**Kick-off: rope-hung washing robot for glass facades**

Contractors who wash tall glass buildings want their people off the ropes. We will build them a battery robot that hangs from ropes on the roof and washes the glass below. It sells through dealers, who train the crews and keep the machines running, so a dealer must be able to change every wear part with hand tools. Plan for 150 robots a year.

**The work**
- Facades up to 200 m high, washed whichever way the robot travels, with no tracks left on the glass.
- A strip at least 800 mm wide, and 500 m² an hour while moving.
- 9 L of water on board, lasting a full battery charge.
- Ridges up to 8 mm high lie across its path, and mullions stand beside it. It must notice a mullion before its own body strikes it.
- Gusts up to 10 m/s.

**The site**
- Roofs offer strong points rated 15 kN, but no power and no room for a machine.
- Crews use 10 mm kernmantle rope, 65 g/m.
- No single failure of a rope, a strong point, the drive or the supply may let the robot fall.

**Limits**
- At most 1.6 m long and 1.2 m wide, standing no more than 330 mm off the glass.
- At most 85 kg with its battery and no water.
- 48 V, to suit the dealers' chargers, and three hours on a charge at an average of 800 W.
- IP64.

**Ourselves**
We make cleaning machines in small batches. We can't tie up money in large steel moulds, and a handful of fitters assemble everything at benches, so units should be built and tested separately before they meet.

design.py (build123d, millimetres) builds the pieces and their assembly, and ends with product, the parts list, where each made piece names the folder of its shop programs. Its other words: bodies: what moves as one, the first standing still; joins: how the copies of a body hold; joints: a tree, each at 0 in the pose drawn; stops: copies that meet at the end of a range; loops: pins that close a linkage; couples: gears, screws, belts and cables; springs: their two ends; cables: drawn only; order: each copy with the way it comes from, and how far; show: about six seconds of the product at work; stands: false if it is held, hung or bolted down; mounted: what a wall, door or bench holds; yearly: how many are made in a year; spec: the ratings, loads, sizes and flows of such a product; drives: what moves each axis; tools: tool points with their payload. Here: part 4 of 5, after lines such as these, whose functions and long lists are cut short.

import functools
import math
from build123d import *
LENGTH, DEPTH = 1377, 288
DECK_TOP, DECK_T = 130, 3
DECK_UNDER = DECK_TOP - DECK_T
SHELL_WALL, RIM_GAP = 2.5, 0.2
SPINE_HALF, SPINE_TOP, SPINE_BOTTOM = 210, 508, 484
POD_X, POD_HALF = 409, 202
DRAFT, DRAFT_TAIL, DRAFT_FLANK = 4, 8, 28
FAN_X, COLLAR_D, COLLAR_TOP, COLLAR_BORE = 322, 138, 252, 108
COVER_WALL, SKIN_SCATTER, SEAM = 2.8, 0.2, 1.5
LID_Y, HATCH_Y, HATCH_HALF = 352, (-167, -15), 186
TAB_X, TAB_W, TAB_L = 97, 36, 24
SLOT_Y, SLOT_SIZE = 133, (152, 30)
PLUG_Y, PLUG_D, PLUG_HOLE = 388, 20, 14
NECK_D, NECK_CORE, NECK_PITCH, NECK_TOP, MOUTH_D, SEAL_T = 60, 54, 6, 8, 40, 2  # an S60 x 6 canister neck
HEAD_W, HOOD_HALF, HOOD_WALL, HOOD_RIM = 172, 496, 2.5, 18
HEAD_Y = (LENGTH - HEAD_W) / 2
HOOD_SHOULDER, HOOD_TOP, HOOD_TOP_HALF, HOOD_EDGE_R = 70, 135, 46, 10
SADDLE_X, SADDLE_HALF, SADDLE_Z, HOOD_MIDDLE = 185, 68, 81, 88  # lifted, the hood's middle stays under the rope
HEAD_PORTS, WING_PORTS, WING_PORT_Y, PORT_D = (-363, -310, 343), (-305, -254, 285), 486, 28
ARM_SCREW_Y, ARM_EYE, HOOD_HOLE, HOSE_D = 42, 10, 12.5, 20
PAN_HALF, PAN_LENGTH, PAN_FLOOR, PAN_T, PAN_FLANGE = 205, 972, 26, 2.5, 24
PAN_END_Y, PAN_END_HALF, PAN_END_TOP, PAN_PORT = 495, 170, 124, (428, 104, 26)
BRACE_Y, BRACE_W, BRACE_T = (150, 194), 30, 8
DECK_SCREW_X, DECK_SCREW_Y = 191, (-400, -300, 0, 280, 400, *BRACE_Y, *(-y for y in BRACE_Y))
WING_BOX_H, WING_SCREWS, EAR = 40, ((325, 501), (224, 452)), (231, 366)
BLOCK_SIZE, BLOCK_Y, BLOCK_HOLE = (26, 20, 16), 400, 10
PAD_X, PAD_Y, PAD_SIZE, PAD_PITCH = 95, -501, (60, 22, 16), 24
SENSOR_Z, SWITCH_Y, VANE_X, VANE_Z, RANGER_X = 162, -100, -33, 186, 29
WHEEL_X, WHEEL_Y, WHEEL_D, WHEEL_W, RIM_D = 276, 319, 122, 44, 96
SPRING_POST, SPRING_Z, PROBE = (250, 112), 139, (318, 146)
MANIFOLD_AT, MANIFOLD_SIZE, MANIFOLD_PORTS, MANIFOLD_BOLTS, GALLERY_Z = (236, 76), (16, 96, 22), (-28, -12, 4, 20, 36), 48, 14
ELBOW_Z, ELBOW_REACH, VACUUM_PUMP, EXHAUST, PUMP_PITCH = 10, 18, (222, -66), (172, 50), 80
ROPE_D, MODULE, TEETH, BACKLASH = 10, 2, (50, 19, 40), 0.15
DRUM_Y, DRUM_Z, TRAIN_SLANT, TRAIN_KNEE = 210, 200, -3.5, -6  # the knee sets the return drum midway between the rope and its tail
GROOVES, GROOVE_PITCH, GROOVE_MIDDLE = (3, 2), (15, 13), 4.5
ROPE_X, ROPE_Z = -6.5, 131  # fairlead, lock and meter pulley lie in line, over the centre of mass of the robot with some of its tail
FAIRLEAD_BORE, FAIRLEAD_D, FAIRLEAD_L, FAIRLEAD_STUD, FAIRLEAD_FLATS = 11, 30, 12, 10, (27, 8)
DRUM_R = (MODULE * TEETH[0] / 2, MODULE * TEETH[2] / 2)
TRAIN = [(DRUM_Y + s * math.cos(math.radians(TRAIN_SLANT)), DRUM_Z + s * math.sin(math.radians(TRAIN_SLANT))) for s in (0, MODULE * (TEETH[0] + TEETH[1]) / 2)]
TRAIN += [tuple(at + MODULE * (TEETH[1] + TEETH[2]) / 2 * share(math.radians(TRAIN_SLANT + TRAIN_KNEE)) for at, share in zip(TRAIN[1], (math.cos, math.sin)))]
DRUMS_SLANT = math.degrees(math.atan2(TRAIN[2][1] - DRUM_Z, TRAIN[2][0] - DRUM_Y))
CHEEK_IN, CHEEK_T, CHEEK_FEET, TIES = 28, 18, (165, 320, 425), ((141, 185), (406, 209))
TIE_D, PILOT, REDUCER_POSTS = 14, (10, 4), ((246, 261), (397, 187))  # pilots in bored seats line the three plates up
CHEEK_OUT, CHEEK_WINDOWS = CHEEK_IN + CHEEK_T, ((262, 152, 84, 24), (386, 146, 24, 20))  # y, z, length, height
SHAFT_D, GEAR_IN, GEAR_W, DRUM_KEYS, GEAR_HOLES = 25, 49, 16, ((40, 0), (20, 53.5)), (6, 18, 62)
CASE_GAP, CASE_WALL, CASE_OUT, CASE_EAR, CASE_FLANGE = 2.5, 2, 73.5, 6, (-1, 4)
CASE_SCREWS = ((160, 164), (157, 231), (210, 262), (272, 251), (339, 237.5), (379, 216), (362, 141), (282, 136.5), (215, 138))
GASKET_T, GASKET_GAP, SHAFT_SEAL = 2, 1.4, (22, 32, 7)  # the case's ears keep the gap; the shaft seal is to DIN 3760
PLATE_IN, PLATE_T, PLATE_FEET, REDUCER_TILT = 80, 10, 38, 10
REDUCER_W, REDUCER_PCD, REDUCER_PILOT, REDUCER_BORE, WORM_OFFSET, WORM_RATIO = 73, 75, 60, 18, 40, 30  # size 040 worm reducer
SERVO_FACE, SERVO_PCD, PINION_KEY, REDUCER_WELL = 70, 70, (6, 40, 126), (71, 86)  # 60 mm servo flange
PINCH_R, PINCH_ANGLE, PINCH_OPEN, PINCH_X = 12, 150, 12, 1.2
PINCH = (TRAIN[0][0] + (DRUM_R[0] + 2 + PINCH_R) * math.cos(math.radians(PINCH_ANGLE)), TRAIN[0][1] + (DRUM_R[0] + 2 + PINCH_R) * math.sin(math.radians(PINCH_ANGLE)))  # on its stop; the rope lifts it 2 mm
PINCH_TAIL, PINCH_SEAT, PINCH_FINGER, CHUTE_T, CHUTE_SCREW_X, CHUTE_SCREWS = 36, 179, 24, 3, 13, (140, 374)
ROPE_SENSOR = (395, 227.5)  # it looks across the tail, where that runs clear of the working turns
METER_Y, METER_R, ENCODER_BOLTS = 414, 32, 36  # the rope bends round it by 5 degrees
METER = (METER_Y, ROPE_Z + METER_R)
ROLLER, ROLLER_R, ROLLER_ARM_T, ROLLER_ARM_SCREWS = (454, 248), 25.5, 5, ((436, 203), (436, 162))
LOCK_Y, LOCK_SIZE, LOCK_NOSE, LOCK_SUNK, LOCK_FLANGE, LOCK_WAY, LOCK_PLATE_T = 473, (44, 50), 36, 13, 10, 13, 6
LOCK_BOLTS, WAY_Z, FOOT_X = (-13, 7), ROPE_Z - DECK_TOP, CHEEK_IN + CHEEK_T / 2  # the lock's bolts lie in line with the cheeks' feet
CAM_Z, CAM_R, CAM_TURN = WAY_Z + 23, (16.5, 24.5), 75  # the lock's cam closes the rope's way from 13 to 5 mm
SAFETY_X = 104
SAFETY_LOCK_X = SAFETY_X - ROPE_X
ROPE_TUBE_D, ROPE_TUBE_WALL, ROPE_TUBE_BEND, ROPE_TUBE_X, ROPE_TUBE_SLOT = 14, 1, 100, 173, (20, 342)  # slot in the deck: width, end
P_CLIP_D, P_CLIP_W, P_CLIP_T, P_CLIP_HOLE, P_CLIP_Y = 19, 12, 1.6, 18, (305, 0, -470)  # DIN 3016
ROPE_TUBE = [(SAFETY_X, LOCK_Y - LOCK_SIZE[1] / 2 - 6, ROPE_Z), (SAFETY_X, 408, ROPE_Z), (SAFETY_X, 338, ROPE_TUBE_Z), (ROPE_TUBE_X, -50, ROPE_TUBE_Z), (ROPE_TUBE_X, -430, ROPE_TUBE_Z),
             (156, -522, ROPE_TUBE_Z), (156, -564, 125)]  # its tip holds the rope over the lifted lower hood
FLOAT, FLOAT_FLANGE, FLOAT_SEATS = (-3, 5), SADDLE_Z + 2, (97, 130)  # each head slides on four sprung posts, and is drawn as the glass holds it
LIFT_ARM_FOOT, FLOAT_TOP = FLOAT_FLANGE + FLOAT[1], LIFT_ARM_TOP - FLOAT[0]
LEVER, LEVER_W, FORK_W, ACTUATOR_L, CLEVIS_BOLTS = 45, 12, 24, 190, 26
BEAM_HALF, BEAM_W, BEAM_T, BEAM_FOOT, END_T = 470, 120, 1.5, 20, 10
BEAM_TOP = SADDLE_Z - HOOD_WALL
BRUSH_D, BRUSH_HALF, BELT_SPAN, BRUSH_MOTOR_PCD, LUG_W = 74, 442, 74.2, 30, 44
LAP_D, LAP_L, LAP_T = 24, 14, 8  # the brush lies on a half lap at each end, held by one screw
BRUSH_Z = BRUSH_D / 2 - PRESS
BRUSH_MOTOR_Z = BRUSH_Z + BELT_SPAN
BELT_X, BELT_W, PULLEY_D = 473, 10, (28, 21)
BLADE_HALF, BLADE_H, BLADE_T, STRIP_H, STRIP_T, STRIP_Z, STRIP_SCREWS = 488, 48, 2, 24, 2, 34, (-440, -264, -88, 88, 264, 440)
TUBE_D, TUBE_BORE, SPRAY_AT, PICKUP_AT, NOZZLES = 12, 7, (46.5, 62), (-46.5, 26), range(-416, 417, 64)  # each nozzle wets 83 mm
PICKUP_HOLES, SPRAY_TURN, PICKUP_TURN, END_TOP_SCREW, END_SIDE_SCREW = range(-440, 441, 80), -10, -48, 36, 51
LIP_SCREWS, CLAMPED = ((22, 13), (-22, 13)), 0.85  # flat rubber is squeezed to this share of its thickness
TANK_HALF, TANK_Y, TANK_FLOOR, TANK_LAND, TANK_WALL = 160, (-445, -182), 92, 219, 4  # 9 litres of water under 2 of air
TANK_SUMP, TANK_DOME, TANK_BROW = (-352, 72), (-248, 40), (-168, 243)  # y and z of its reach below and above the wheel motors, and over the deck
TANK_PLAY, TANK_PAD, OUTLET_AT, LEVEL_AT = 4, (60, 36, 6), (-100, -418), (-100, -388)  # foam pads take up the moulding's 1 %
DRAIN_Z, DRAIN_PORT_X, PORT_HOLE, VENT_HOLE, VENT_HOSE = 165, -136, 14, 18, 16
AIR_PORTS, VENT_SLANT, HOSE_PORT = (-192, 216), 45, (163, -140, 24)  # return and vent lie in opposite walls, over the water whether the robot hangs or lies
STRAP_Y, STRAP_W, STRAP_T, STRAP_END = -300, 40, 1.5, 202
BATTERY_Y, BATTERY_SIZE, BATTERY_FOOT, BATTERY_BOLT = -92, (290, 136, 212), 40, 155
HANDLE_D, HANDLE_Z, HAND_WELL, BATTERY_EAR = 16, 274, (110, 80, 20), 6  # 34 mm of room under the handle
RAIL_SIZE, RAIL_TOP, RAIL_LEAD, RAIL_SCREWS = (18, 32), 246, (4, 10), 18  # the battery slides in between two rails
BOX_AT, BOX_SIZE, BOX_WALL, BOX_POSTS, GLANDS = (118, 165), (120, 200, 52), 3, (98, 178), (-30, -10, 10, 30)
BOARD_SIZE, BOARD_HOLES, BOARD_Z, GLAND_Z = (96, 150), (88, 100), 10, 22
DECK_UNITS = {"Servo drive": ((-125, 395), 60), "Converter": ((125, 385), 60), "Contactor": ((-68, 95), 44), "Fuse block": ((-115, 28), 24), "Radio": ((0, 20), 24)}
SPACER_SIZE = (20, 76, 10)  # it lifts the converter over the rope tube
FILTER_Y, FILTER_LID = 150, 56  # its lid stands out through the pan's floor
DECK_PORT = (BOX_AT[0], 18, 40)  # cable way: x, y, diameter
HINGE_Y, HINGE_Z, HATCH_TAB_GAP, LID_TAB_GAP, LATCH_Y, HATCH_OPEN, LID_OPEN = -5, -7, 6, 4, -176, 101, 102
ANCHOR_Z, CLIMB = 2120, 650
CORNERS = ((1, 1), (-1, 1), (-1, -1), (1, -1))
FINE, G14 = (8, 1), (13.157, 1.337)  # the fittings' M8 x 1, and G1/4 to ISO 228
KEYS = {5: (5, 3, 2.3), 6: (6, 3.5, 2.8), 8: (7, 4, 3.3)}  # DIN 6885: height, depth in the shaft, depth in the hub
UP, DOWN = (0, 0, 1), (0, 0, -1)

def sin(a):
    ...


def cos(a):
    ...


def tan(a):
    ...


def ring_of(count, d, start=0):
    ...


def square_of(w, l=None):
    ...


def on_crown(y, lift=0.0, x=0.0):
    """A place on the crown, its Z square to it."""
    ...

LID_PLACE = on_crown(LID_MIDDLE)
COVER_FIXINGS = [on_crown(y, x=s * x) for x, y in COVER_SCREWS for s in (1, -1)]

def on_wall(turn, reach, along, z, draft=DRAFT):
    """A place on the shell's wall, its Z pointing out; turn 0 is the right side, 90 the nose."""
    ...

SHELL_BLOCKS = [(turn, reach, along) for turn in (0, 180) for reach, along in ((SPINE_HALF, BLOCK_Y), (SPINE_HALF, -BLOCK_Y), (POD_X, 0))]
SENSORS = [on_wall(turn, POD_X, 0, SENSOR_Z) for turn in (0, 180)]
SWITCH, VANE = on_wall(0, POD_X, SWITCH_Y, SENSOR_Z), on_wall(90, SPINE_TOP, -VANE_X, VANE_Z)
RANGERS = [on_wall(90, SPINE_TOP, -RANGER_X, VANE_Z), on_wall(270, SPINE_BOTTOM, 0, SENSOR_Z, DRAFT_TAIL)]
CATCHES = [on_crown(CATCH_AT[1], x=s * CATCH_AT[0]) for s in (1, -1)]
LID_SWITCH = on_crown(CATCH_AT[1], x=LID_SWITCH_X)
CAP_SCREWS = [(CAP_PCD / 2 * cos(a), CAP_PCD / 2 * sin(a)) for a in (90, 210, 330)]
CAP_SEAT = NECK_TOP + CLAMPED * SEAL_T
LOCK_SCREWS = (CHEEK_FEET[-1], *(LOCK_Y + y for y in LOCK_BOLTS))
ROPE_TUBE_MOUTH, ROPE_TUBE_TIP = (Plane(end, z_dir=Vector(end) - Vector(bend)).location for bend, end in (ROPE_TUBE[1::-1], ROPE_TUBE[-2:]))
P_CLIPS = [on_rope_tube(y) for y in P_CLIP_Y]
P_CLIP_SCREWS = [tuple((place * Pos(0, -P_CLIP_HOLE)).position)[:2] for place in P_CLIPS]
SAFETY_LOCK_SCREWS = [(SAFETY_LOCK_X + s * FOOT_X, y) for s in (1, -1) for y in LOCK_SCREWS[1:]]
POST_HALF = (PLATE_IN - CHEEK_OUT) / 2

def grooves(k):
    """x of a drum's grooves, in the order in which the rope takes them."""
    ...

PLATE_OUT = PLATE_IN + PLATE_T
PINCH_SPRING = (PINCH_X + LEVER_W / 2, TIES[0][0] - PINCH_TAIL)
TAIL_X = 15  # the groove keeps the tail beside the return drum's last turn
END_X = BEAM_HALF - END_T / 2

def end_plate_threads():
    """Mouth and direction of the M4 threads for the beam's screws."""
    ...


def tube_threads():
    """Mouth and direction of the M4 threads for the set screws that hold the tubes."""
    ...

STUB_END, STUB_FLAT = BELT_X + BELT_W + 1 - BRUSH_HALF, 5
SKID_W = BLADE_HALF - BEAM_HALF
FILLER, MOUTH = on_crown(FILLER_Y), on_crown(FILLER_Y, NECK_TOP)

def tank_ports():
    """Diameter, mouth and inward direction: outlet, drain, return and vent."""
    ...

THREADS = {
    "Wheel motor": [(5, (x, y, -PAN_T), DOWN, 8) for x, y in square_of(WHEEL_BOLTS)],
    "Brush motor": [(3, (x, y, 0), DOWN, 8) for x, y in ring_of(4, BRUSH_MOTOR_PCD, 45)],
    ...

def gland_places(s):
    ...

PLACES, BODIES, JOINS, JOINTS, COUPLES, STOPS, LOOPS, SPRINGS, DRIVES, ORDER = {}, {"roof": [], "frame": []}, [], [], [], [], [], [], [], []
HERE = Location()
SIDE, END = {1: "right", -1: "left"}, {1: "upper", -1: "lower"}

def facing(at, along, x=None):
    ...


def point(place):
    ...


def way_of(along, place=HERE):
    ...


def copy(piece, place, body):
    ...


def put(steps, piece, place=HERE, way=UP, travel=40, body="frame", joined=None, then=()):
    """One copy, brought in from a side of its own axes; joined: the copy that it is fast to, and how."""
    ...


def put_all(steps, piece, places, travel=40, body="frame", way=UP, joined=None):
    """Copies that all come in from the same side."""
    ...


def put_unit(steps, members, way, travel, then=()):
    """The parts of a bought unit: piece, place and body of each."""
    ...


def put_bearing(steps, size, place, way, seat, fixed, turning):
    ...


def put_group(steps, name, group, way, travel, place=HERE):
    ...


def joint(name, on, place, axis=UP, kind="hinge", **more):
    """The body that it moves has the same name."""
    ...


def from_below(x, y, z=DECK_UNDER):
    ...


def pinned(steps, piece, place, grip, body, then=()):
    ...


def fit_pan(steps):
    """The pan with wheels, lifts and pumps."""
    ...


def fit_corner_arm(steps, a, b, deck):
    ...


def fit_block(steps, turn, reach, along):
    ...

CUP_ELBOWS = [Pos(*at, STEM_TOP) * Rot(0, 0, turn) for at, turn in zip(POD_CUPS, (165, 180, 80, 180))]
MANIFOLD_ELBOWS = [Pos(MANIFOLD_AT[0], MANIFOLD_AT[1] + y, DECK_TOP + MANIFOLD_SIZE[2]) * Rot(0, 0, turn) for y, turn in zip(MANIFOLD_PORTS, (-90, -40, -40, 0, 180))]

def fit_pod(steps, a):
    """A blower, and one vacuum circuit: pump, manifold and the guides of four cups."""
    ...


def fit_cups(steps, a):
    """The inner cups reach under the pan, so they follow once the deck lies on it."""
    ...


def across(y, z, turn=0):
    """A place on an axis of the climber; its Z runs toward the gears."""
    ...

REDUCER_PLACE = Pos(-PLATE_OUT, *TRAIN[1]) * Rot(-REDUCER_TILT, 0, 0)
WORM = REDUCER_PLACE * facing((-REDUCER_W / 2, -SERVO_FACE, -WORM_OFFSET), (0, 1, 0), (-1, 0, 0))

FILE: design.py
def fit_climber(steps):
    drums = [("capstan", "Capstan", across(*TRAIN[0])), ("return drum", "Return", across(*TRAIN[2], 180 / TEETH[2] - TRAIN_KNEE * (1 + TEETH[1] / TEETH[2])))]
    meter, pinion, roller, unit, far, idler, drive = across(*METER), across(*TRAIN[1]), across(*ROLLER), [], [], [], []
    rings = {"capstan": [], "return drum": [], "meter pulley": []}
    for group, piece, s in ((unit, "Encoder cheek", -1), (far, "Gear cheek", 1)):
        side = put(group, piece)
        for body, size, at in (*((body, "6205", at) for body, _, at in drums), ("meter pulley", "608", meter)):
            rings[body].append(put_bearing(group, size, at * facing((0, 0, s * CHEEK_IN), (0, 0, s)), DOWN, side, "frame", body))
        put(group, "Roller arm", Plane.YZ.offset(-s * CHEEK_IN - ROLLER_ARM_T * (s < 0)).location, (0, 0, s))
        put_all(group, "Screw M5x25", [across(y, z) * facing((0, 0, s * CHEEK_OUT), (0, 0, s)) for y, z in ROLLER_ARM_SCREWS])
    nose = put_bearing(far, "6001", pinion * Pos(0, 0, CHEEK_OUT - 8), UP, side, "frame", "pinion")
    put_all(far, "Reducer post", [across(*post) * Pos(0, 0, CHEEK_OUT + POST_HALF) for post in REDUCER_POSTS])
    put_all(far, "Screw M6x25", [across(*post) * from_below(0, 0, CHEEK_IN) for post in REDUCER_POSTS])
    put_all(unit, "Cheek tie", [across(*tie) for tie in TIES])
    put_all(unit, "Screw M6x25", [across(*tie) * from_below(0, 0, -CHEEK_OUT) for tie in TIES])
    pinch, swinging = facing((PINCH_X, *PINCH), (1, 0, 0), DOWN), []
    lever = put(swinging, "Pinch lever", body="pinch lever")
    put(swinging, "Pinch roller", pinch * Pos(0, 0, LEVER_W + 0.2), body="pinch roller")
    pinned(swinging, "Clevis pin", pinch * Pos(0, 0, FORK_W), FORK_W, "pinch lever")
    put_group(unit, "pinch lever", swinging, UP, 60, meter)
    for body, name, at in drums:
        JOINS.append([put(unit, "Drum shaft", at, DOWN, 130, body, (rings[body][0], "press")), rings[body][1], "press"])
        put(unit, "Key 8x40", at * Pos(SHAFT_D / 2 - 4, 0, DRUM_KEYS[0][1]), (1, 0, 0), 8, body)
        lined = []
        core = put(lined, f"{name} drum", at, body=body)
        put(lined, f"{name} liner", at, travel=60, body=body, joined=(core, "overmould"))
        put_group(unit, f"lined {body}", lined, UP, 100, at)
        joint(body, "frame", at)
    shaft = put(idler, "Meter shaft", meter, body="meter pulley")
    put(idler, "Meter pulley", meter * from_below(0, 0, -ROPE_X), DOWN, 60, "meter pulley", (shaft, "press"))
    put_group(unit, "meter pulley", idler, UP, 60, meter)
    JOINS.extend([shaft, ring, "press"] for ring in rings["meter pulley"])
    put_group(unit, "gear cheek", far, UP, 60, meter)
    put_all(unit, "Screw M6x25", [across(*tie) * Pos(0, 0, CHEEK_OUT) for tie in TIES])
    put(unit, "Magnet", meter * Pos(0, 0, 1 - CHEEK_OUT), DOWN, body="meter pulley", joined=(shaft, "glue"))
    gauge = facing((CHEEK_OUT, *METER), (1, 0, 0), UP)
    put(unit, "Encoder", gauge)
    put_all(unit, "Button screw M3x8", [gauge * Pos(s * ENCODER_BOLTS / 2, 0, 3) for s in (1, -1)])
    put(unit, "Tail roller", facing((0, *ROLLER), (1, 0, 0), UP), (1, 0, 0), 70, "tail roller")
    pinned(unit, "Roller pin", facing((CHEEK_IN, *ROLLER), (1, 0, 0), DOWN), 2 * CHEEK_IN, "frame")
    gears = []
    for body, name, at in drums:
        for turn in (0, 180):
            put(unit, "Key 8x20", at * Rot(0, 0, turn) * Pos(SHAFT_D / 2 - 4, 0, DRUM_KEYS[1][1]), (1, 0, 0), 5, body, then=[(-30, 0, 0)])
        gears.append(put(unit, f"{name} gear", at, body=body))
        put(unit, "Wide washer", at * Pos(0, 0, GEAR_IN + GEAR_W), body=body)
        put(unit, "Screw M8x16", at * Pos(0, 0, GEAR_IN + GEAR_W + 3), body=body)
    small = put(unit, "Pinion", pinion, body="pinion", joined=(nose, "press"))
    sealed = []
    case = put(sealed, "Gear case")
    put(sealed, "Shaft seal", pinion * Pos(0, 0, CASE_OUT), travel=12, joined=(case, "press"))
    put(sealed, "Case gasket", Plane.YZ.offset(-CHEEK_OUT - GASKET_GAP).location, travel=12, joined=(case, "glue"))
    put_group(unit, "gear case", sealed, UP, 120, pinion)
    put_all(unit, "Button screw M4x16", [across(y, z) * Pos(0, 0, CHEEK_OUT + CASE_EAR) for y, z in CASE_SCREWS])
    put(unit, "Key 6x40", pinion * Pos(REDUCER_BORE / 2 - KEYS[6][1], 0, PINION_KEY[2]), (1, 0, 0), 10, "pinion")
    put(drive, "Reducer plate")
    _, wheel, worm = put_unit(drive, [("Reducer", REDUCER_PLACE, "frame"), ("Reducer wheel", pinion, "pinion"), ("Reducer worm", WORM, "rotor")], (-1, 0, 0), 20)
    put_all(drive, "Screw M6x20", [REDUCER_PLACE * facing((PLATE_T, y, z), (1, 0, 0)) for y, z in ring_of(4, REDUCER_PCD, 45)])
    servo = put_unit(drive, [("Servo", WORM, "frame"), ("Servo shaft", WORM, "rotor")], DOWN, 40)
    put_all(drive, "Screw M5x16", [WORM * from_below(x, y, -8) for x, y in ring_of(4, SERVO_PCD, 45)], 150)
    put_group(unit, "climbing drive", drive, UP, 90, pinion)
    put_all(unit, "Screw M6x16", [across(*post) * Pos(0, 0, PLATE_OUT) for post in REDUCER_POSTS], 90)
    chute = put(steps, "Rope chute")
    put_all(steps, "Tapping screw 3.5x13", [from_below(CHUTE_SCREW_X, y) for y in CHUTE_SCREWS])
    coil = put(steps, "Pinch spring", Pos(*PINCH_SPRING, DECK_TOP + CHUTE_T))
    put_group(steps, "climber", unit, UP, 80)
    joint("pinch lever", "frame", across(*TIES[0]), DOWN, range=[0, PINCH_OPEN])
    joint("pinch roller", "pinch lever", pinch * Pos(0, 0, (LEVER_W + FORK_W) / 2), DOWN)
    SPRINGS.append({"copy": coil, "from": ["frame", point((*PINCH_SPRING, DECK_TOP + CHUTE_T))], "to": ["pinch lever", point((*PINCH_SPRING, PINCH_SEAT))]})
    STOPS.extend({"joint": "pinch lever", "at": end, "between": [lever, chute]} for end in (0, PINCH_OPEN))
    for body, at in (("pinion", pinion), ("rotor", WORM * Pos(0, 0, 20)), ("meter pulley", meter), ("tail roller", roller)):
        joint(body, "frame", at)
    COUPLES.extend([{"follows": "pinion", "drive": "capstan", "ratio": -TEETH[0] / TEETH[1], "between": [small, gears[0]]},
                    {"follows": "return drum", "drive": "pinion", "ratio": -TEETH[1] / TEETH[2], "between": [gears[1], small]},
                    {"follows": "rotor", "drive": "pinion", "ratio": WORM_RATIO, "between": [worm, wheel], "unit": True},
                    {"follows": "climb", "drive": "capstan", "ratio": -math.radians(DRUM_R[0]), "drum": "Capstan liner-1"}])
    DRIVES.append({"joint": "capstan", "by": servo, "rated": 68, "peak": 115, "speed": 228, "brake": True})  # 1.27 N m x 30 x 0.7 x 50 / 19 x 0.97; the peak is the reducer's 45 N m


def fit_control_box(steps):
    at, unit, h = Pos(*BOX_AT, DECK_TOP), [], BOX_SIZE[2]
    put(unit, "Control box", at)
    for s in (1, -1):
        walls = [at * wall for wall in gland_places(s)]
        put_all(unit, "Gland", walls, 20)
        put_all(unit, "Gland nut", [wall * Pos(0, 0, -BOX_WALL - 6) for wall in walls], 20, way=DOWN)
    put(unit, "Controller board", at * Pos(0, 0, BOARD_Z + 2), travel=60)
    put_all(unit, "Button screw M3x8", [at * Pos(x, y, BOARD_Z + 3.6) for x, y in square_of(*BOARD_HOLES)], 60)
    put(unit, "Box lid", at * Pos(0, 0, h))
    put_all(unit, "Button screw M4x10", [at * Pos(x, y, h + BOX_WALL) for x, y in square_of(*BOX_POSTS)])
    put_group(steps, "control box", unit, UP, 120)
    put_all(steps, "Button screw M4x10", [at * from_below(x, y, -DECK_T) for x, y in square_of(*BOX_POSTS)])


def fit_lock(steps, name, x):
    at = Pos(x, LOCK_Y, DECK_TOP)
    lock = put_unit(steps, [("Rope lock", at, "frame"), ("Rope lock jaw", at, name)], (0, 1, 0), 60)
    joint(name, "frame", at * Pos(ROPE_X, 0, CAM_Z), (1, 0, 0), range=[0, CAM_TURN], holds_by=lock)  # its solenoid holds it open, its spring shuts it on the rope
    STOPS.extend({"joint": name, "at": end, "between": lock[::-1]} for end in (0, CAM_TURN))


def fit_safety_lock(steps):
    """It is screwed to the deck by itself, and shares no piece with the climber."""
    fit_lock(steps, "safety lock", SAFETY_LOCK_X)
    put_all(steps, "Screw M6x12", [from_below(x, y) for x, y in SAFETY_LOCK_SCREWS])
    put(steps, "Fairlead", facing((SAFETY_X, LOCK_Y + LOCK_NOSE, ROPE_Z), (0, 1, 0), UP), travel=20)


def fit_rope_tube(steps):
    unit = []
    tube = put(unit, "Rope tube")
    clips = [copy("P-clip", place, "frame") for place in P_CLIPS]  # they slide on over the tube's end, and their screws draw them shut
    unit.append({"put": clips, "along": tube})
    JOINS.extend([clip, tube, "clamp"] for clip in clips)
    for end in (ROPE_TUBE_MOUTH, ROPE_TUBE_TIP):
        put(unit, "End bush", end, travel=20, joined=(tube, "press"))
    put_group(steps, "rope tube", unit, DOWN, 40)
    put_all(steps, "Button screw M5x12", [from_below(x, y, DECK_UNDER - P_CLIP_T) for x, y in P_CLIP_SCREWS])
    put_all(steps, "Lock nut M5", [Pos(x, y, DECK_TOP) for x, y in P_CLIP_SCREWS])


def fit_deck_units(steps):
    for piece, ((x, y), pitch) in DECK_UNITS.items():
        raised = SPACER_SIZE[2] * (piece == "Converter")
        if raised:
            put(steps, "Converter spacer", Pos(x, y, DECK_TOP))
        put(steps, piece, Pos(x, y, DECK_TOP + raised), travel=120)
        put_all(steps, "Button screw M4x20" if raised else "Button screw M4x10", [from_below(x, y + s * pitch / 2) for s in (1, -1)])

def fit_deck(steps):
    """The deck with corner arms, pods, climber and electrics."""
    deck = put(steps, "Deck", Pos(0, 0, DECK_UNDER))
    put_all(steps, "Clinch nut M5", [from_below(s * (POD_X - SPINE_HALF + DECK_SCREW_X), 0) for s in (1, -1)], 8, joined=(deck, "press"))
    put_all(steps, "Hose grommet", [Pos(s * HOSE_PORT[0], HOSE_PORT[1], DECK_TOP) for s in (1, -1)], joined=(deck, "snap"))
    put(steps, "Deck grommet", Pos(*DECK_PORT[:2], DECK_TOP), joined=(deck, "snap"))
    put_all(steps, "Exhaust grommet", [Pos(s * EXHAUST[0], s * EXHAUST[1], DECK_TOP) for s in (1, -1)], joined=(deck, "snap"))
    fit_deck_units(steps)
    fit_climber(steps)
    fit_lock(steps, "rope lock", 0)
    put_all(steps, "Screw M6x16", [from_below(s * FOOT_X, y) for s in (1, -1) for y in CHEEK_FEET[:-1]])
    put_all(steps, "Screw M5x16", [from_below(-PLATE_IN - PLATE_T / 2, TRAIN[1][0] + s * PLATE_FEET) for s in (1, -1)])
    under = DECK_UNDER - LOCK_PLATE_T
    put_all(steps, "Lock plate", [Pos(s * FOOT_X, 0, under) for s in (1, -1)], way=DOWN)
    for screw, places in (("Screw M6x20", LOCK_SCREWS[:1]), ("Screw M6x16", LOCK_SCREWS[1:])):
        put_all(steps, screw, [from_below(s * FOOT_X, y, under) for s in (1, -1) for y in places])
    put(steps, "Fairlead", facing((ROPE_X, LOCK_Y + LOCK_NOSE, ROPE_Z), (0, 1, 0), UP), travel=20)
    fit_safety_lock(steps)
    put_all(steps, "Battery guide", [Pos(s * BATTERY_BOLT, BATTERY_Y) * Rot(0, 0, 90 - 90 * s) for s in (1, -1)])
    put_all(steps, "Screw M6x16", [from_below(s * BATTERY_BOLT, BATTERY_Y + a * RAIL_SCREWS / 2) for s, a in CORNERS])
    fit_control_box(steps)
    put(steps, "Rope sensor", facing((CHEEK_OUT, *ROPE_SENSOR), (1, 0, 0), UP))
    for a, b in CORNERS:
        fit_corner_arm(steps, a, b, deck)
        put(steps, "Wing box" if a == b else "Wing box left", Pos(0, 0, DECK_UNDER) * Rot(0, 0, 90 - 90 * b), DOWN)
        put_all(steps, "Tapping screw 3.5x13", [Pos(a * x, b * y, DECK_TOP) for x, y in WING_SCREWS])
    put_all(steps, "Grommet", [Pos(x, s * WING_PORT_Y, DECK_TOP) for s in (1, -1) for x in WING_PORTS], 20, joined=(deck, "snap"))
    for a in (1, -1):
        fit_pod(steps, a)
    pads, over = [Pos(s * PAD_X, PAD_Y, DECK_TOP) for s in (1, -1)], Pos(0, 0, PAD_SIZE[2])
    put_all(steps, "Stand pad", pads)
    put(steps, "Drain valve", pads[1] * over)
    put_all(steps, "Screw M5x30", [at * from_below(s * PAD_PITCH / 2, 0, -DECK_T) for at in pads for s in (1, -1)])
    put_all(steps, "Lock nut M5", [pads[0] * over * Pos(s * PAD_PITCH / 2, 0) for s in (1, -1)])
    put_all(steps, "Coupling", [pads[1] * over * Pos(*at) for _, at, _, _ in THREADS["Drain valve"][2:]])
    fit_rope_tube(steps)


# The tank's elbows, turned to their hoses
TANK_ELBOWS = [facing(at, -Vector(inward), branch) for (_, at, inward), branch in zip(tank_ports(), ((-1, 0, 0), (1, 0, 0), (0, 1, 0), (0, sin(VENT_SLANT), -cos(VENT_SLANT))))]


def fit_tank_and_battery(steps):
    unit, under, over = [], [], []
    cradle, band = (put(group, piece, Pos(0, STRAP_Y)) for group, piece in ((under, "Tank cradle"), (over, "Tank strap")))
    for s in (1, -1):
        put(under, "Tank pad", Pos(s * 100, STRAP_Y, TANK_FLOOR - TANK_PLAY), joined=(cradle, "glue"))
        put(over, "Tank pad", facing((s * (TANK_HALF + TANK_PLAY), STRAP_Y, (DECK_TOP + TANK_LAND) / 2), (-s, 0, 0), UP), joined=(band, "glue"))
    put_group(steps, "cradle", under, UP, 60)
    tank = put(unit, "Tank")
    for piece, place in zip(("Tank fitting", "Tank fitting", "Return fitting", "Breather"), TANK_ELBOWS):
        put(unit, piece, place, joined=(tank, "weld"))
    put(unit, "Level switch", facing((*LEVEL_AT, TANK_SUMP[1]), DOWN), joined=(tank, "weld"))
    put_group(steps, "tank", unit, UP, 200)
    put_group(steps, "strap", over, UP, 130)
    put_all(steps, "Button screw M5x12", [Pos(s * DECK_SCREW_X, STRAP_Y, DECK_TOP + 2 * STRAP_T) for s in (1, -1)])
    put(steps, "Battery", Pos(0, BATTERY_Y), travel=240)
    put_all(steps, "Thumb screw", [Pos(s * BATTERY_BOLT, BATTERY_Y, RAIL_TOP + BATTERY_EAR) for s in (1, -1)])


def fit_head(steps, b):
    head, carrier, brush, rotor, at, unit = f"{END[b]} head", f"{END[b]} carrier", f"{END[b]} brush", f"{END[b]} brush motor", Pos(0, b * HEAD_Y), []
    axis, drive = at * facing((0, 0, BRUSH_Z), (1, 0, 0), DOWN), at * facing((BEAM_HALF - END_T, 0, BRUSH_MOTOR_Z), (1, 0, 0), (0, 1, 0))
    for s, piece in ((1, "Drive end"), (-1, "Idle end")):
        end = []
        seat = put(end, piece, at * Pos(s * END_X, 0), body=head)
        ring = put_bearing(end, "6001", axis * facing((0, 0, s * (BEAM_HALF - END_T)), (0, 0, s)), DOWN, seat, head, brush)
        put(end, "Brush stub", axis * facing((0, 0, s * BRUSH_HALF), (0, 0, s), (1, 0, 0)), DOWN, body=brush, joined=(ring, "press"))
        put_group(unit, f"{END[b]} {piece.lower()}", end, (s, 0, 0), 40)
        for tube, (y, z), turn in (("Spray bar", SPRAY_AT, SPRAY_TURN), ("Pickup tube", PICKUP_AT, PICKUP_TURN)) * (s > 0):
            put(unit, tube, at * Pos(0, y, z) * Rot(turn, 0, 0), (-1, 0, 0), 40, head)
    for elbow, nozzle, holes, (y, z), turn, branch in (("Elbow", "Nozzle", NOZZLES, SPRAY_AT, SPRAY_TURN, (0, -1, 0)), ("Tube elbow", "Dip nozzle", PICKUP_HOLES, PICKUP_AT, PICKUP_TURN, UP)):
        put(unit, elbow, at * facing((-BEAM_HALF, y, z), (-1, 0, 0), branch), body=head)
        put(unit, "Tube cap", at * facing((BEAM_HALF, y, z), (1, 0, 0)), body=head)
        put_all(unit, nozzle, [at * Pos(0, y, z) * Rot(turn, 0, 0) * from_below(x, 0, -TUBE_D / 2) for x in holes], 4, head)
    for mouth, along in tube_threads():
        put_all(unit, "Set screw M4x6", [at * Pos(s * END_X, 0) * facing(mouth, -Vector(along)) for s in (1, -1)], 10, head)
    pressed = []
    beam = put(pressed, "Head beam", at, body=head)
    put_all(pressed, "Clinch nut M6", [at * from_below(x, y, BEAM_TOP - BEAM_T) for x, y in square_of(2 * SADDLE_X, 2 * ARM_SCREW_Y)], 8, head, joined=(beam, "press"))
    for s in (1, -1):
        put_all(pressed, "Clinch nut M4", [at * facing((x, s * (BEAM_W / 2 - BEAM_T), STRIP_Z), (0, -s, 0)) for x in STRIP_SCREWS], 8, head, joined=(beam, "press"))
    put_group(unit, f"{END[b]} beam", pressed, UP, 130)
    for mouth, along in end_plate_threads():
        put_all(unit, "Button screw M4x10", [at * Pos(s * END_X, 0) * facing(mouth, -Vector(along)) * Pos(0, 0, BEAM_T) for s in (1, -1)], 20, head)
    motor = put_unit(unit, [("Brush motor", drive, head), ("Brush motor shaft", drive, rotor)], DOWN, 30)
    put_all(unit, "Button screw M3x16", [drive * Pos(x, y, END_T) for x, y in ring_of(4, BRUSH_MOTOR_PCD, 45)], 20, head)
    small = put(unit, "Motor pulley", drive * Pos(0, 0, END_T + 2), body=rotor)
    large = put(unit, "Brush pulley", axis * Pos(0, 0, BELT_X - 1), body=brush)
    for body, place, flat in ((rotor, drive * Pos(0, 0, END_T + 2), 3), (brush, axis * Pos(0, 0, BELT_X - 1), STUB_FLAT)):
        put(unit, "Set screw M4x6", place * facing((flat + 6, 0, BELT_W / 2 + 1), (1, 0, 0)), travel=12, body=body)
    belt = put(unit, "Belt", axis * Pos(0, 0, BELT_X) * Rot(0, 0, 90), body=head)
    put(unit, "Brush", axis, (1, 0, 0), 80, brush)
    put_all(unit, "Screw M5x16", [axis * facing((LAP_T, 0, s * (BRUSH_HALF + LAP_L / 2)), (1, 0, 0)) for s in (1, -1)], body=brush)
    for s in (1, -1):
        wall = at * facing((0, s * BEAM_W / 2, 0), (0, s, 0), (-s, 0, 0))
        put(unit, "Blade", wall, body=head)
        put(unit, "Blade strip", wall * Pos(0, 0, CLAMPED * BLADE_T), body=head)
        put_all(unit, "Hex screw M4x10", [wall * Pos(x, STRIP_Z, CLAMPED * BLADE_T + STRIP_T) for x in STRIP_SCREWS], 20, head)  # a spanner reaches them under the hood's rim
    for s in (1, -1):
        outside = at * facing((s * BEAM_HALF, 0, 0), (s, 0, 0), (0, s, 0))
        put(unit, "Skid", outside, body=head)
        put(unit, "End lip", outside * Pos(0, 0, SKID_W), body=head)
        put_all(unit, "Button screw M4x30", [outside * Pos(y, z, SKID_W + CLAMPED * BLADE_T) for y, z in LIP_SCREWS], body=head)
    hood = put(unit, "Hood", at, travel=140, body=head)
    put(unit, "Rope guard", at, body=head, joined=(hood, "glue"))
    put_all(unit, "Grommet", [at * Pos(x, 0, HOOD_TOP) for x in HEAD_PORTS], 20, head, joined=(hood, "snap"))
    for s in (1, -1):
        put(unit, "Bumper", at * facing((s * HOOD_HALF, 0, HOOD_RIM), (s * cos(DRAFT), 0, sin(DRAFT)), (0, s, 0)), body=head, joined=(hood, "glue"))
    posts = [at * Pos(x, y) for x, y in square_of(2 * SADDLE_X, 2 * ARM_SCREW_Y)]
    flange, *_ = put_all(unit, "Float post", posts, body=head)
    coils = put_all(unit, "Float spring", [post * Pos(0, 0, FLOAT_SEATS[0]) for post in posts], body=carrier)
    put_group(steps, head, unit, DOWN, 170)
    washer, *_ = put_all(steps, "Post washer", [post * Pos(0, 0, FLOAT_TOP) for post in posts], body=head)
    put_all(steps, "Screw M6x70", [post * Pos(0, 0, FLOAT_TOP + 1.6) for post in posts], 75, head)
    joint(head, carrier, posts[0] * Pos(0, 0, FLOAT_SEATS[0]), kind="slide", range=list(FLOAT))
    SPRINGS.extend({"copy": coil, "from": [carrier, point(post * Pos(0, 0, FLOAT_SEATS[1]))], "to": [head, point(post * Pos(0, 0, FLOAT_SEATS[0]))]} for coil, post in zip(coils, posts))
    STOPS.extend({"joint": head, "at": end, "between": [piece, "Lift arm-1" if b > 0 else "Lift arm-4"]} for end, piece in zip(FLOAT, (washer, flange)))
    joint(brush, head, axis)
    joint(rotor, head, drive)
    COUPLES.append({"follows": rotor, "drive": brush, "between": [small, large], "belt": belt})
    DRIVES.append({"joint": brush, "by": motor, "rated": 1.8, "peak": 4, "speed": 1800})  # 0.16 N m x 10 x 29 / 22 x 0.85


def fit_shell(steps):
    unit, top = [], []
    shell, cover = put(unit, "Shell"), put(top, "Cover")
    apron = put(unit, "Apron", joined=(shell, "glue"))
    put(top, "Display", on_crown(SLOT_Y), DOWN, joined=(cover, "glue"))
    for place in COVER_FIXINGS:
        put(unit, "Cover nut", place, DOWN, joined=(shell, "glue"))
    flaps = (("hatch", "Hatch", HERE, on_crown(HATCH_Y[1] + TAB_L), unit, shell, HATCH_OPEN, {"after": {"latch": 180}}), ("lid", "Lid", LID_PLACE, on_crown(LID_Y - TAB_L + 2) * Rot(0, 0, 180), top, cover, LID_OPEN, {}))
    for body, piece, place, hinge, group, host, swing, more in flaps:
        flap = []
        base = put(group, "Hinge base", hinge, DOWN, joined=(host, "glue"))
        panel = put(flap, piece, place, body=body)
        put(flap, "Hinge leaf", hinge, DOWN, body=body, joined=(panel, "glue"))
        for catch in CATCHES * (body == "lid"):
            put(unit, "Lid catch", catch, DOWN, joined=(shell, "glue"))
            put(flap, "Striker", catch * Pos(0, 0, -1.02), DOWN, body=body, joined=(panel, "glue"))
        if body == "lid":
            put(unit, "Lid switch", LID_SWITCH, DOWN, joined=(shell, "glue"))
            put(flap, "Lid tag", LID_SWITCH * Pos(0, 0, -2.02), DOWN, body=body, joined=(panel, "glue"))
            put(flap, "Lid plug", on_crown(PLUG_Y), travel=10, body=body, joined=(panel, "snap"))
        put_group(group, body, flap, UP, 40, hinge)
        for s in (1, -1):
            put(group, "Hinge pin", hinge * facing((s * (TAB_X - 30), HINGE_Y, HINGE_Z), (s, 0, 0)), DOWN, 62, joined=(base, "glue"))
        joint(body, "frame", hinge * Pos(0, HINGE_Y, HINGE_Z), (-1, 0, 0), range=[0, swing], holds_by="hand", **more)  # shut, the latch holds the hatch and the magnets hold the lid
        STOPS.extend([{"joint": body, "at": 0, "between": [panel, shell]}, {"joint": body, "at": swing, "between": [panel, cover]}])
    latch = put_unit(unit, [("Latch post", on_crown(LATCH_Y), "frame"), ("Latch wing", on_crown(LATCH_Y), "latch")], UP, 20)
    joint("latch", "frame", on_crown(LATCH_Y, 5), holds_by=latch)
    for piece, place in (*(("Sensor bar", place) for place in SENSORS), ("Switch panel", SWITCH), *zip(("Top sensor", "Ground sensor"), RANGERS)):
        put(unit, piece, place, joined=(shell, "glue"))
    vane = put_unit(unit, [("Wind sensor", VANE, "frame"), ("Wind cups", VANE, "wind cups")], UP, 20)
    joint("wind cups", "frame", VANE * Pos(0, 0, 28))
    JOINS.extend([[latch[0], apron, "snap"], [vane[0], shell, "glue"]])
    put_group(steps, "shell", unit, UP, 180)
    for block in SHELL_BLOCKS:
        put(steps, "Button screw M4x10", on_wall(*block, DECK_TOP + BLOCK_SIZE[2] / 2), travel=12)
    for s in (1, -1):
        put(steps, "Pod cap", Pos(s * FAN_X, 0, COLLAR_TOP))
        put_all(steps, "Button screw M4x12", [Pos(s * FAN_X + x, y, COLLAR_TOP + 3) for x, y in CAP_SCREWS])
    put_group(steps, "cover", top, UP, 60)
    for place in COVER_FIXINGS:
        put(steps, "Cover screw", place * Pos(0, 0, COVER_WALL + SKIN_SCATTER))
    screwed = []
    cap = put(screwed, "Filler cap", FILLER, body="filler cap")
    seal = put(screwed, "Filler seal", FILLER * Pos(0, 0, CAP_SEAT - SEAL_T), DOWN, body="filler cap", joined=(cap, "glue"))
    put_group(steps, "filler cap", screwed, UP, 20, FILLER)
    steps[-1].update(lead=NECK_PITCH, at=point(FILLER))
    joint("filler cap", "frame", FILLER, kind="screw", pitch=NECK_PITCH, range=[0, 720], comes_out=True, holds_by=[seal, "Tank-1"])
    STOPS.append({"joint": "filler cap", "at": 0, "between": [seal, "Tank-1"]})


def fit_robot():
    top, anchor = [], facing((ROPE_X, ANCHOR_Z - LENGTH / 2, ROPE_Z), (0, 1, 0))
    JOINTS.append({"name": "climb", "type": "cord", "on": "roof", "moves": "frame", "at": point(anchor), "axis": [0, 0, -1], "range": [-CLIMB, 0]})
    fit_pan(ORDER)
    fit_deck(top)
    put_group(ORDER, "deck", top, UP, 140)
    for block in SHELL_BLOCKS:
        if block[1] == SPINE_HALF:
            fit_block(ORDER, *block)
    put_all(ORDER, "Button screw M5x12", [Pos(s * DECK_SCREW_X, y, DECK_TOP) for s in (1, -1) for y in DECK_SCREW_Y if y != STRAP_Y and abs(y) not in (BLOCK_Y, *BRACE_Y)])
    put_all(ORDER, "Screw M5x16", [Pos(a * DECK_SCREW_X, b * y, DECK_TOP + BRACE_T) for a, b in CORNERS for y in BRACE_Y])
    for a in (1, -1):
        fit_cups(ORDER, a)
    fit_tank_and_battery(ORDER)
    fit_shell(ORDER)
    for b in (1, -1):
        fit_head(ORDER, b)
    for x in (0, SAFETY_LOCK_X):  # each goes to a strong point of its own on the roof
        put(ORDER, "Rope anchor", Pos(x, 0) * anchor, body="roof")


fit_robot()


# Rope, hoses and wires


def corner_points(corners, radius):
    """Points and directions along a line whose corners are rounded; a fourth item names the body that carries a corner."""
    places, bodies = [Vector(c[:3]) for c in corners], [c[3] if len(c) > 3 else None for c in corners]
    ways = [(b - a).normalized() for a, b in zip(places, places[1:])]
    run = [(bodies[0], places[0], ways[0])]
    for body, at, before, after in zip(bodies[1:], places[1:], ways, ways[1:]):
        lead = radius * tan(before.get_angle(after) / 2)
        run += [(body, at - before * lead, before)] * ((at - before * lead - run[-1][1]).dot(before) > 1) + [(body, at + after * lead, after)]
    return run + [(bodies[-1], places[-1], ways[-1])] * ((places[-1] - run[-1][1]).dot(ways[-1]) > 1)


def lay(d, finish, run, place=HERE, body="frame"):
    CABLES.append({"d": d, "finish": finish, "through": [[on or body, point(place * Pos(*at)), way_of(tuple(along), place)] for on, at, along in run]})


def wire(d, *corners, place=HERE, body="frame", finish="black rubber"):
    lay(d, finish, corner_points(corners, 3.5 * d), place, body)


def hose(d, *corners, **where):
    wire(d, *corners, finish="#8fc4e8 plastic", **where)


def lay_rope():
    """Past the lock and the meter pulley, five half turns over the drums, out round the roller and down the front."""
    def on(centre, r, x, angle):
        return None, (x, centre[0] + r * cos(angle), centre[1] + r * sin(angle)), (0, sin(angle), -cos(angle))

    lean = math.degrees(math.asin((DRUM_R[0] - DRUM_R[1]) / math.dist(TRAIN[0], TRAIN[2])))
    upper, lower, down = 90 + DRUMS_SLANT - lean, 270 + DRUMS_SLANT + lean, (0, -1, 0)
    enters, leaves = 270 - math.degrees(math.atan2(DRUM_Z - DRUM_R[0] - ROPE_Z, METER_Y - DRUM_Y)), 83.5
    run = [("roof", (ROPE_X, ANCHOR_Z - LENGTH / 2, ROPE_Z), down), *((None, (ROPE_X, y, ROPE_Z), down) for y in (LOCK_Y + LOCK_NOSE + FAIRLEAD_L, METER_Y + 4)), on(METER, METER_R, ROPE_X, enters)]
    for k, x in enumerate(grooves(0)):
        run += [on(TRAIN[0], DRUM_R[0], x, angle) for angle in (lower if k else enters, 225, 180, 135, upper if k < GROOVES[1] else leaves)]
        if k < GROOVES[1]:
            run += [on(TRAIN[2], DRUM_R[1], grooves(1)[k], angle) for angle in (upper, 35, -5, -45, lower - 360)]
    run += [(None, (TAIL_X, ROLLER[0] + ROLLER_R * cos(a), ROLLER[1] + ROLLER_R * sin(a)), (0, -sin(a), cos(a))) for a in (leaves - 180, -50, -5, 40, 80)]
    run += [(None, (-60, 390, 286), (-0.7, -0.7, 0.08)), (None, (-160, 200, 294), (-0.2, -1, 0)), (None, (-175, -100, 296), down), (None, (-175, 6 - LENGTH / 2, 290), down)]
    lay(ROPE_D, "white plastic", run)


def lay_safety_rope():
    """Through the second lock and the tube, and out over the lower head. Its foot is tied down on site, so that no slack gathers over the robot."""
    down, (x, y, z) = (0, -1, 0), (ROPE_TUBE_TIP * Pos(0, 0, 10)).position
    way = [(SAFETY_X, LOCK_Y + LOCK_NOSE + FAIRLEAD_L, ROPE_Z), *ROPE_TUBE[1:-1], (x, y, z), (x, 6 - LENGTH / 2, z)]
    lay(ROPE_D, "dark grey plastic", [("roof", (SAFETY_X, ANCHOR_Z - LENGTH / 2, ROPE_Z), down), *corner_points(way, ROPE_TUBE_BEND)])


def lay_head_lines(b):
    """Three hoses arch from each wing to its head: dirty water, clean water, and the brush motor's cable."""
    head, side, turn = f"{END[b]} head", Pos(0, b * HEAD_Y), b * PAN_PORT[0]
    for x, to in zip(WING_PORTS, HEAD_PORTS):
        foot, top = Vector(x, b * WING_PORT_Y, DECK_TOP), Vector(to, b * HEAD_Y, HOOD_TOP)
        span = Vector(top.X - foot.X, top.Y - foot.Y, 0)
        arch = [(None, foot + (0, 0, 40), UP), (None, foot + span / 2 + (0, 0, 40 + span.length / 2), span.normalized()), (head, foot + span + (0, 0, 40), DOWN)]
        lay(HOSE_D, "black rubber", [(None, foot, UP), *arch, (head, top, DOWN)])
    wire(5, (170, b * (WHEEL_Y + 21), 61), (170, b * 372, 61), (170, turn, 104), (238, turn, 104), (WING_PORTS[2], b * WING_PORT_Y, 104), (WING_PORTS[2], b * WING_PORT_Y, DECK_TOP))
    wire(5, (HEAD_PORTS[2], 0, HOOD_TOP), (HEAD_PORTS[2], 0, BRUSH_MOTOR_Z), (BEAM_HALF - END_T - 88, 0, BRUSH_MOTOR_Z), place=side, body=head)
    end = -BEAM_HALF - ELBOW_Z
    hose(6, (HEAD_PORTS[1], 0, HOOD_TOP), (HEAD_PORTS[1], 0, 110), (-400, 22, 110), (end + 3, -6, 110), (end, -6, SPRAY_AT[1]), (end, SPRAY_AT[0] - ELBOW_REACH, SPRAY_AT[1]), place=side, body=head)
    hose(8, (HEAD_PORTS[0], 0, HOOD_TOP), (HEAD_PORTS[0], 0, 102), (end + 1, PICKUP_AT[0] + 12, 102), (end, PICKUP_AT[0], 62), (end, PICKUP_AT[0], PICKUP_AT[1] + ELBOW_REACH), place=side, body=head)
    clean = [(-236, turn, 109), (WING_PORTS[1], b * WING_PORT_Y, 109), (WING_PORTS[1], b * WING_PORT_Y, DECK_TOP)]
    dirty = [(WING_PORTS[0], b * WING_PORT_Y, DECK_TOP), (WING_PORTS[0], b * WING_PORT_Y, 99), (-236, turn, 99), (-171, turn, 99)]
    if b > 0:
        hose(6, (-52, 88, 46.5), (-52, 240, 46.5), (-171, 280, 109), (-171, turn, 109), *clean)
        hose(8, *dirty, (-171, 205, 99), (52, 205, 99), (52, 130, 46.5), (52, 88, 46.5))
    else:
        hose(6, (-52, 32, 46.5), (-52, 0, 46.5), (-177, 0, 46.5), (-177, -100, 109), (-177, -200, 109), (-171, turn, 109), *clean)
        hose(8, *dirty, (-171, -200, 99), (-190, -150, 99), (-190, 0, 105), (52, 0, 105), (52, 0, 46.5), (52, 32, 46.5))


def lay_water():
    """From the tank by the spray pump and the left valve to one head, 0.45 litres a minute; back from that head, with 40 litres of air, by the right valve, the filter and the return pump."""
    def out_of(k, more=0):
        return tuple((TANK_ELBOWS[k] * Pos(18 + more, 0, 14)).position)

    x, y, _ = HOSE_PORT
    hose(6, out_of(0), out_of(0, 42), (-182, -365, 91), (-182, -270, 91), (-182, -200, 68.5), (-182, -118, 68.5), (-158, -70, 68.5), (-158, -10, 68.5), (-149, 20, 68.5), (-149, 40, 68.5))
    hose(6, (-121, 40, 68.5), (-121, 14, 68.5), (-97, 14, 108), (-97, 60, 108), (-97, 60, 46.5), (-75, 60, 46.5))
    hose(8, (29, 60, 46.5), (0, 60, 46.5), (0, FILTER_Y - 44, 46.5))
    hose(8, (0, FILTER_Y - 44, 100.5), (0, 11, 100.5), (121, 11, 68.5), (121, 40, 68.5))
    hose(8, (149, 40, 68.5), (149, 20, 68.5), (152, -10, 68.5), (152, y, 68.5), out_of(2, y - out_of(2)[1]), out_of(2))
    hose(6, out_of(1), (-PAD_X, *out_of(1)[1:]), (-PAD_X, PAD_Y - 1, DRAIN_Z))
    hose(VENT_HOSE, out_of(3), out_of(3, 14), (-x, y, 162), (-x, y, PAN_FLOOR - 4))  # the air leaves under the pan


def lay_pod(a):
    def out_of(elbow, more=0):
        return tuple((elbow * Pos(ELBOW_REACH + more, 0, ELBOW_Z)).position)

    side, (x, y) = Rot(0, 0, 90 - 90 * a), VACUUM_PUMP
    # Each cup's hose: its port on the manifold, and how far it runs straight from the cup and from the port
    for k, (n, first, last) in enumerate(((4, 47, 28), (3, 22, 22), (1, 17, 11), (2, 67, 20))):
        cup = [(*out_of(CUP_ELBOWS[k], more), f"{SIDE[a]} cup {k + 1}") for more in (0, first)]
        hose(6, *cup, out_of(MANIFOLD_ELBOWS[n], last), out_of(MANIFOLD_ELBOWS[n]), place=side)
    hose(6, (x + 14, y + 70, 170), (x + 14, y + 77, 170), out_of(MANIFOLD_ELBOWS[0], 7), out_of(MANIFOLD_ELBOWS[0]), place=side)
    hose(6, (x - 14, y + 70, 170), (x - 14, y + 90, 170), (*EXHAUST, 170), (*EXHAUST, DECK_UNDER - 2), place=side)  # what water the cups take drains through the pan
    for s in (1, -1):
        wire(3, (PROBE[0] + 13, s * (PROBE[1] + 2), 136), (346, s * 148, 136), (372, s * 130, 152), (374, s * 30, 161), (383, s * 3, 161), (397, s * 3, 161), place=side)
    wire(3, (PROBE[0] - 6, PROBE[1] + 2, 141), (PROBE[0] - 6, PROBE[1] + 2, 198), (x, 40, 200), (x, y + 20, 200), (x, y + 20, 184), place=side)
    wire(3, (x + 22, y + 8, 160), (x + 34, y + 8, 152), (x + 34, 10, 144), (MANIFOLD_AT[0] + 7, 10, 144), place=side)
    wire(3, (PROBE[0] + 6, PROBE[1] + 2, 141), (PROBE[0] + 6, PROBE[1] + 2, 196), (FAN_X, 52, 196), place=side)

def lay_wires():
    def gland(k, s):
        """From its plug on the board out through a gland."""
        x, z = BOX_AT[0] + GLANDS[k], DECK_TOP + GLAND_Z
        return (x, BOX_AT[1] + s * 75, z - 3), (x, BOX_AT[1] + s * 88, z)

    def power(d, *corners):
        wire(d, *corners, finish="orange rubber")

    z, top = DECK_TOP + GLAND_Z, WHEEL_D / 2 + 21
    # 48 V: battery to fuses; main fuse to the converter, and through the contactor back to the switched fuses; from those to the blowers, and to the servo drive and on to the servo
    power(8, (-131, -44, 258), (-131, 24, 258), (-131, 24, 162))
    power(8, (-86, 36, 162), (-86, 36, 226), (-78, 95, 226), (-78, 95, 196))
    power(8, (-58, 95, 196), (-58, 95, 226), (-74, 36, 226), (-74, 36, 162))
    power(6, (-114, 36, 162), (-114, 36, 257), (100, 50, 257), (155, 150, 210), (155, 343, 200), (155, 343, 158))
    power(6, (-150, 18, 162), (-150, 18, 210), (-220, 0, 210), (52 - FAN_X, 0, 210))
    power(6, (-98, 16, 162), (-98, 16, 248), (120, 6, 248), (220, 0, 210), (FAN_X - 52, 0, 210))
    power(6, (-165, 36, 139), (-187, 36, 139), (-187, 120, 150), (-186, 324, 150), (-156, 350, 142))
    power(7, (-142, 353, 148), (-142, 353, 180), (-178, 353, 220), (-178, 104, 224), (-137, 104, 224))
    wire(5, (-156, 354, 148), (-156, 354, 166), (-178, 354, 194), (-178, 72, 194), (-154, 72, 192))
    # The drives' bus, from its switched fuse
    power(8, (-76, 18, 162), (-76, 18, 238), (-20, 36, 238), (118, 24, 238), (118, 24, 103), (158, 70, 103), (158, 220, 103), (128, 270, 111), (128, WHEEL_Y, 111), (128, WHEEL_Y, top))
    power(6, (108, WHEEL_Y, top), (108, WHEEL_Y, 108), (-108, WHEEL_Y, 108), (-108, WHEEL_Y, top))
    power(8, (152, WHEEL_Y, top), (152, WHEEL_Y, 111), (187, 260, 111), (187, -WHEEL_Y, 111), (187, -WHEEL_Y, top))
    power(6, (88, -WHEEL_Y, 74), (-88, -WHEEL_Y, 74))
    for b in (1, -1):
        wire(4, (b * 88, b * WHEEL_Y, 56), (b * 72, b * WHEEL_Y, 56), (b * 72, b * 365, 50), (b * 56, b * 365, 50, f"{END[b]} actuator"))
    # 24 V and CAN above the deck
    wire(6, *gland(0, 1), (88, 300, z), (96, 326, z), (96, 340, z))
    wire(4, *gland(1, 1), (108, 310, z), (108, 330, 194), (CHEEK_OUT + 11, METER_Y, 194), (CHEEK_OUT + 11, METER_Y, METER[1] + 13))
    wire(4, (CHEEK_OUT + 10, METER[0] + 13, METER[1]), (72, 452, 156), (72, LOCK_Y, 154), (52, LOCK_Y, 154))
    wire(4, *((x + FOOT_X, LOCK_Y, high) for x, high in ((0, 169), (0, 185), (SAFETY_LOCK_X, 185), (SAFETY_LOCK_X, 169))))
    wire(4, (-22, LOCK_Y, 150), (-100, LOCK_Y, 150), (-100, 433, 150))
    wire(3, (-22, 462, 164), (-40, 462, 164), (VANE_X - 7, 478, VANE_Z), (VANE_X, 496, VANE_Z))
    wire(5, *gland(2, 1), (128, 312, z), (184, 312, z), (184, 178, z), (280, 168, 148), (PROBE[0] - 13, PROBE[1] + 2, 138))
    wire(4, *gland(3, 1), (148, 308, z), (148, 308, 200), (60, 128, 200), (60, 128, 261))
    wire(5, *gland(0, -1), (88, 20, z), (50, 20, 140), (28, 20, 140))
    wire(5, (-28, 12, 140), (-56, -4, 140), (-184, -14, 140), (-184, -178, 152), (-280, -168, 148), (13 - PROBE[0], -PROBE[1] - 2, 138))
    wire(4, *gland(3, -1), (148, 10, z), (176, -20, 200), (260, SWITCH_Y, 200), (350, SWITCH_Y, 160), (375, SWITCH_Y, 160), finish="red rubber")
    reader = (LID_SWITCH * Pos(13, 0, -SHELL_WALL - 6)).position
    wire(4, tuple(reader), (100, reader.Y - 8, 200), (184, 400, 186), (190, 130, 215), (196, 0, 228), (262, -84, 222), (385, SWITCH_Y, 192), (385, SWITCH_Y, 171), finish="red rubber")
    wire(3, (375, SWITCH_Y, 168), (350, SWITCH_Y, 168), (260, SWITCH_Y, 210), (170, -12, 216), (-118, -12, 216), (-124, -26, 258), (-124, -44, 258))
    wire(5, *gland(2, -1), (128, 8, z), (128, 8, 200), (44, 56, 200), (-30, 56, 160), (-30, 95, 160), (-48, 95, 160))
    # The climb's three limits go straight to the servo drive
    wire(3, (RANGER_X, 496, VANE_Z), (RANGER_X, 482, 194), (-84, 478, 194), (-84, 456, 156), (-84, 433, 156))
    wire(3, (0, -470, SENSOR_Z - 1), (0, -456, 154), (-154, -454, 142), (-174, -424, 142), (-174, -200, 156), (-180, -30, 160), (-172, 100, 138), (-172, 357, 138))
    wire(3, (CHEEK_OUT + 18, *ROPE_SENSOR), (76, *ROPE_SENSOR), (76, 430, 201), (50, 464, 200), (-110, 464, 200), (-110, 450, 156), (-110, 433, 156))
    # The pumps' harness in the pan
    wire(5, *gland(1, -1), (108, 16, z), (108, 16, 104), (135, 120, 104), (135, 120, 82.5))
    wire(4, (40, 60, 74), (-40, 60, 74))
    for s in (1, -1):
        wire(4, (s * 113, 112, 60.5), (s * 62, 66, 70))
    wire(3, (*LEVEL_AT, TANK_SUMP[1] - 12), (*LEVEL_AT, 33), (-100, 110, 33), (-113, 125, 35))


CABLES = []
lay_rope()
lay_safety_rope()
lay_water()
lay_wires()
for one in (1, -1):
    lay_head_lines(one)
    lay_pod(one)


# The pieces

BLUE, WHITE, BLACK, COATED, ANODISED = "#1e88e0 plastic", "white plastic", "black plastic", "black paint", "#1c1c1c anodised aluminium"
AL_SHEET, AL, AL_TUBE, INOX, INOX_FREE = "aluminium 5052-H32", "aluminium 6061-T6", "aluminium 6063-T6", "stainless steel 304", "stainless steel 303"
STEEL, INOX_HARD, POM, RUBBER, PU = "steel C45", "stainless steel 420", "acetal (POM)", "rubber EPDM", "rubber PU"
SERVO = "brushless servo motor 48 V 400 W, 1.27 N m, 3000 rpm, 60 mm flange, with encoder and spring-applied brake, IP65"
REDUCER = "worm reducer size 040, 30:1, 34 N m at 2800 rpm, hollow shaft 18, sealed"
WHEEL_MOTOR = "brushless planetary gear motor 48 V 30 W, 100:1, with encoder and CAN driver, IP65"
BRUSH_MOTOR = "brushless planetary gear motor 48 V 70 W, 10:1, with Hall sensors and CAN driver, IP65"
ACTUATOR = "self-locking lead screw actuator 48 V 15 W, 500 N, with end switches, position feedback and CAN driver, IP65"
BLOWER = "ducted fan 96 mm with brushless motor 48 V 800 W and CAN driver, 15 N thrust, IP65"
ROPE_LOCK = "spring-applied cam rope brake for 10 mm rope, 15 kN, with overspeed trip and 24 V 8 W release solenoid, IP65"
ANEMOMETER, LATCH = "cup anemometer 24 V", "turn button with friction detent"
FITTING = (*FINE, -6)


def unit(name, grams, finish=BLACK, material="plastic", stud=None):
    """stud: diameter, pitch and end of its male thread."""
    return {"bought": name, "grams": grams, "finish": finish, "material": material, **({"threads": [{"male": True, "d": stud[0], "pitch": stud[1], "from": [0, 0, 0], "to": [0, 0, stud[2]]}]} if stud else {})}


MADE = {
    "Shell": ("ASA", BLUE),
    "Cover": ("ASA", WHITE),
    "Apron": ("ASA", WHITE),
    "Lid": ("ASA", WHITE),
    "Hatch": ("ASA", WHITE),
    "Hood": ("ASA", BLUE),
    "Pod tray": ("ABS", BLACK),
    "Rope guard": (INOX, "stainless steel"),
    "Bumper": (RUBBER, "black rubber"),
    "Pod cap": ("PA12", BLACK),
    "Filler cap": ("PA12", BLACK),
    "Filler seal": (RUBBER, "black rubber"),
    "Hinge base": ("PA12", BLACK),
    "Hinge leaf": ("PA12", BLACK),
    "Fairlead": (POM, BLACK),
    "Deck": (AL_SHEET, COATED),
    "Chassis pan": (AL_SHEET, COATED),
    "Wing box": ("ABS", BLACK),
    "Wing box left": ("ABS", BLACK),
    "Shell block": (AL, "aluminium"),
    "Stand pad": (POM, BLACK),
    "Wheel housing": (AL, ANODISED),
    "Axle": (INOX_FREE, "stainless steel"),
    "Axle spacer": (AL, "aluminium"),
    "Wheel hub": (AL, ANODISED),
    "Tyre": (RUBBER, "black rubber"),
    "Corner arm": (AL, ANODISED),
    "Arm bush": (POM, BLACK),
    "Arm pivot": (INOX_FREE, "stainless steel"),
    "Arm brace": (AL, "aluminium"),
    "Tail post": (INOX_FREE, "stainless steel"),
    "Spring post": (INOX_FREE, "stainless steel"),
    "Disc post": (AL, ANODISED),
    "Disc": (POM, BLACK),
    "Arm spring": (INOX, "stainless steel"),
    "Cup": (RUBBER, "black rubber"),
    "Cup shoe": ("HDPE", BLACK),
    "Cup plate": (AL, ANODISED),
    "Cup stem": (INOX_FREE, "stainless steel"),
    "Cup guide": (POM, BLACK),
    "Cup spring": (INOX, "stainless steel"),
    "Manifold": (AL, "aluminium"),
    "Gear cheek": (AL, "aluminium"),
    "Encoder cheek": (AL, "aluminium"),
    "Cheek tie": (INOX_FREE, "stainless steel"),
    "Reducer post": (INOX_FREE, "stainless steel"),
    "Capstan drum": (AL, "#46484b anodised aluminium"),
    "Return drum": (AL, "#46484b anodised aluminium"),
    "Capstan liner": (PU, "#d9a441 plastic"),
    "Return liner": (PU, "#d9a441 plastic"),
    "Drum shaft": (INOX_FREE, "stainless steel"),
    "Capstan gear": (STEEL, "nickel steel"),
    "Return gear": (STEEL, "nickel steel"),
    "Pinion": (INOX_HARD, "stainless steel"),
    "Gear case": ("PA12", BLACK),
    "Case gasket": ("foam", "black rubber"),
    "Reducer plate": (AL, "aluminium"),
    "Lock plate": (AL_SHEET, "aluminium"),
    "Rope tube": (INOX, COATED),
    "Converter spacer": (AL, "aluminium"),
    "Meter pulley": (AL, ANODISED),
    "Meter shaft": (INOX_FREE, "stainless steel"),
    "Pinch lever": ("PA12", BLACK),
    "Pinch spring": (INOX, "stainless steel"),
    "Rope chute": ("PA12", BLACK),
    "Tail roller": (POM, BLACK),
    "Roller arm": (AL_SHEET, ANODISED),
    "Roller pin": (INOX_FREE, "stainless steel"),
    "Lift shaft": (INOX, "stainless steel"),
    "Lift bush": (POM, BLACK),
    "Lift arm": (AL, ANODISED),
    "Float post": (INOX_FREE, "stainless steel"),
    "Float spring": (INOX, "stainless steel"),
    "Lift lever": (AL, "aluminium"),
    "Clevis": (AL, "aluminium"),
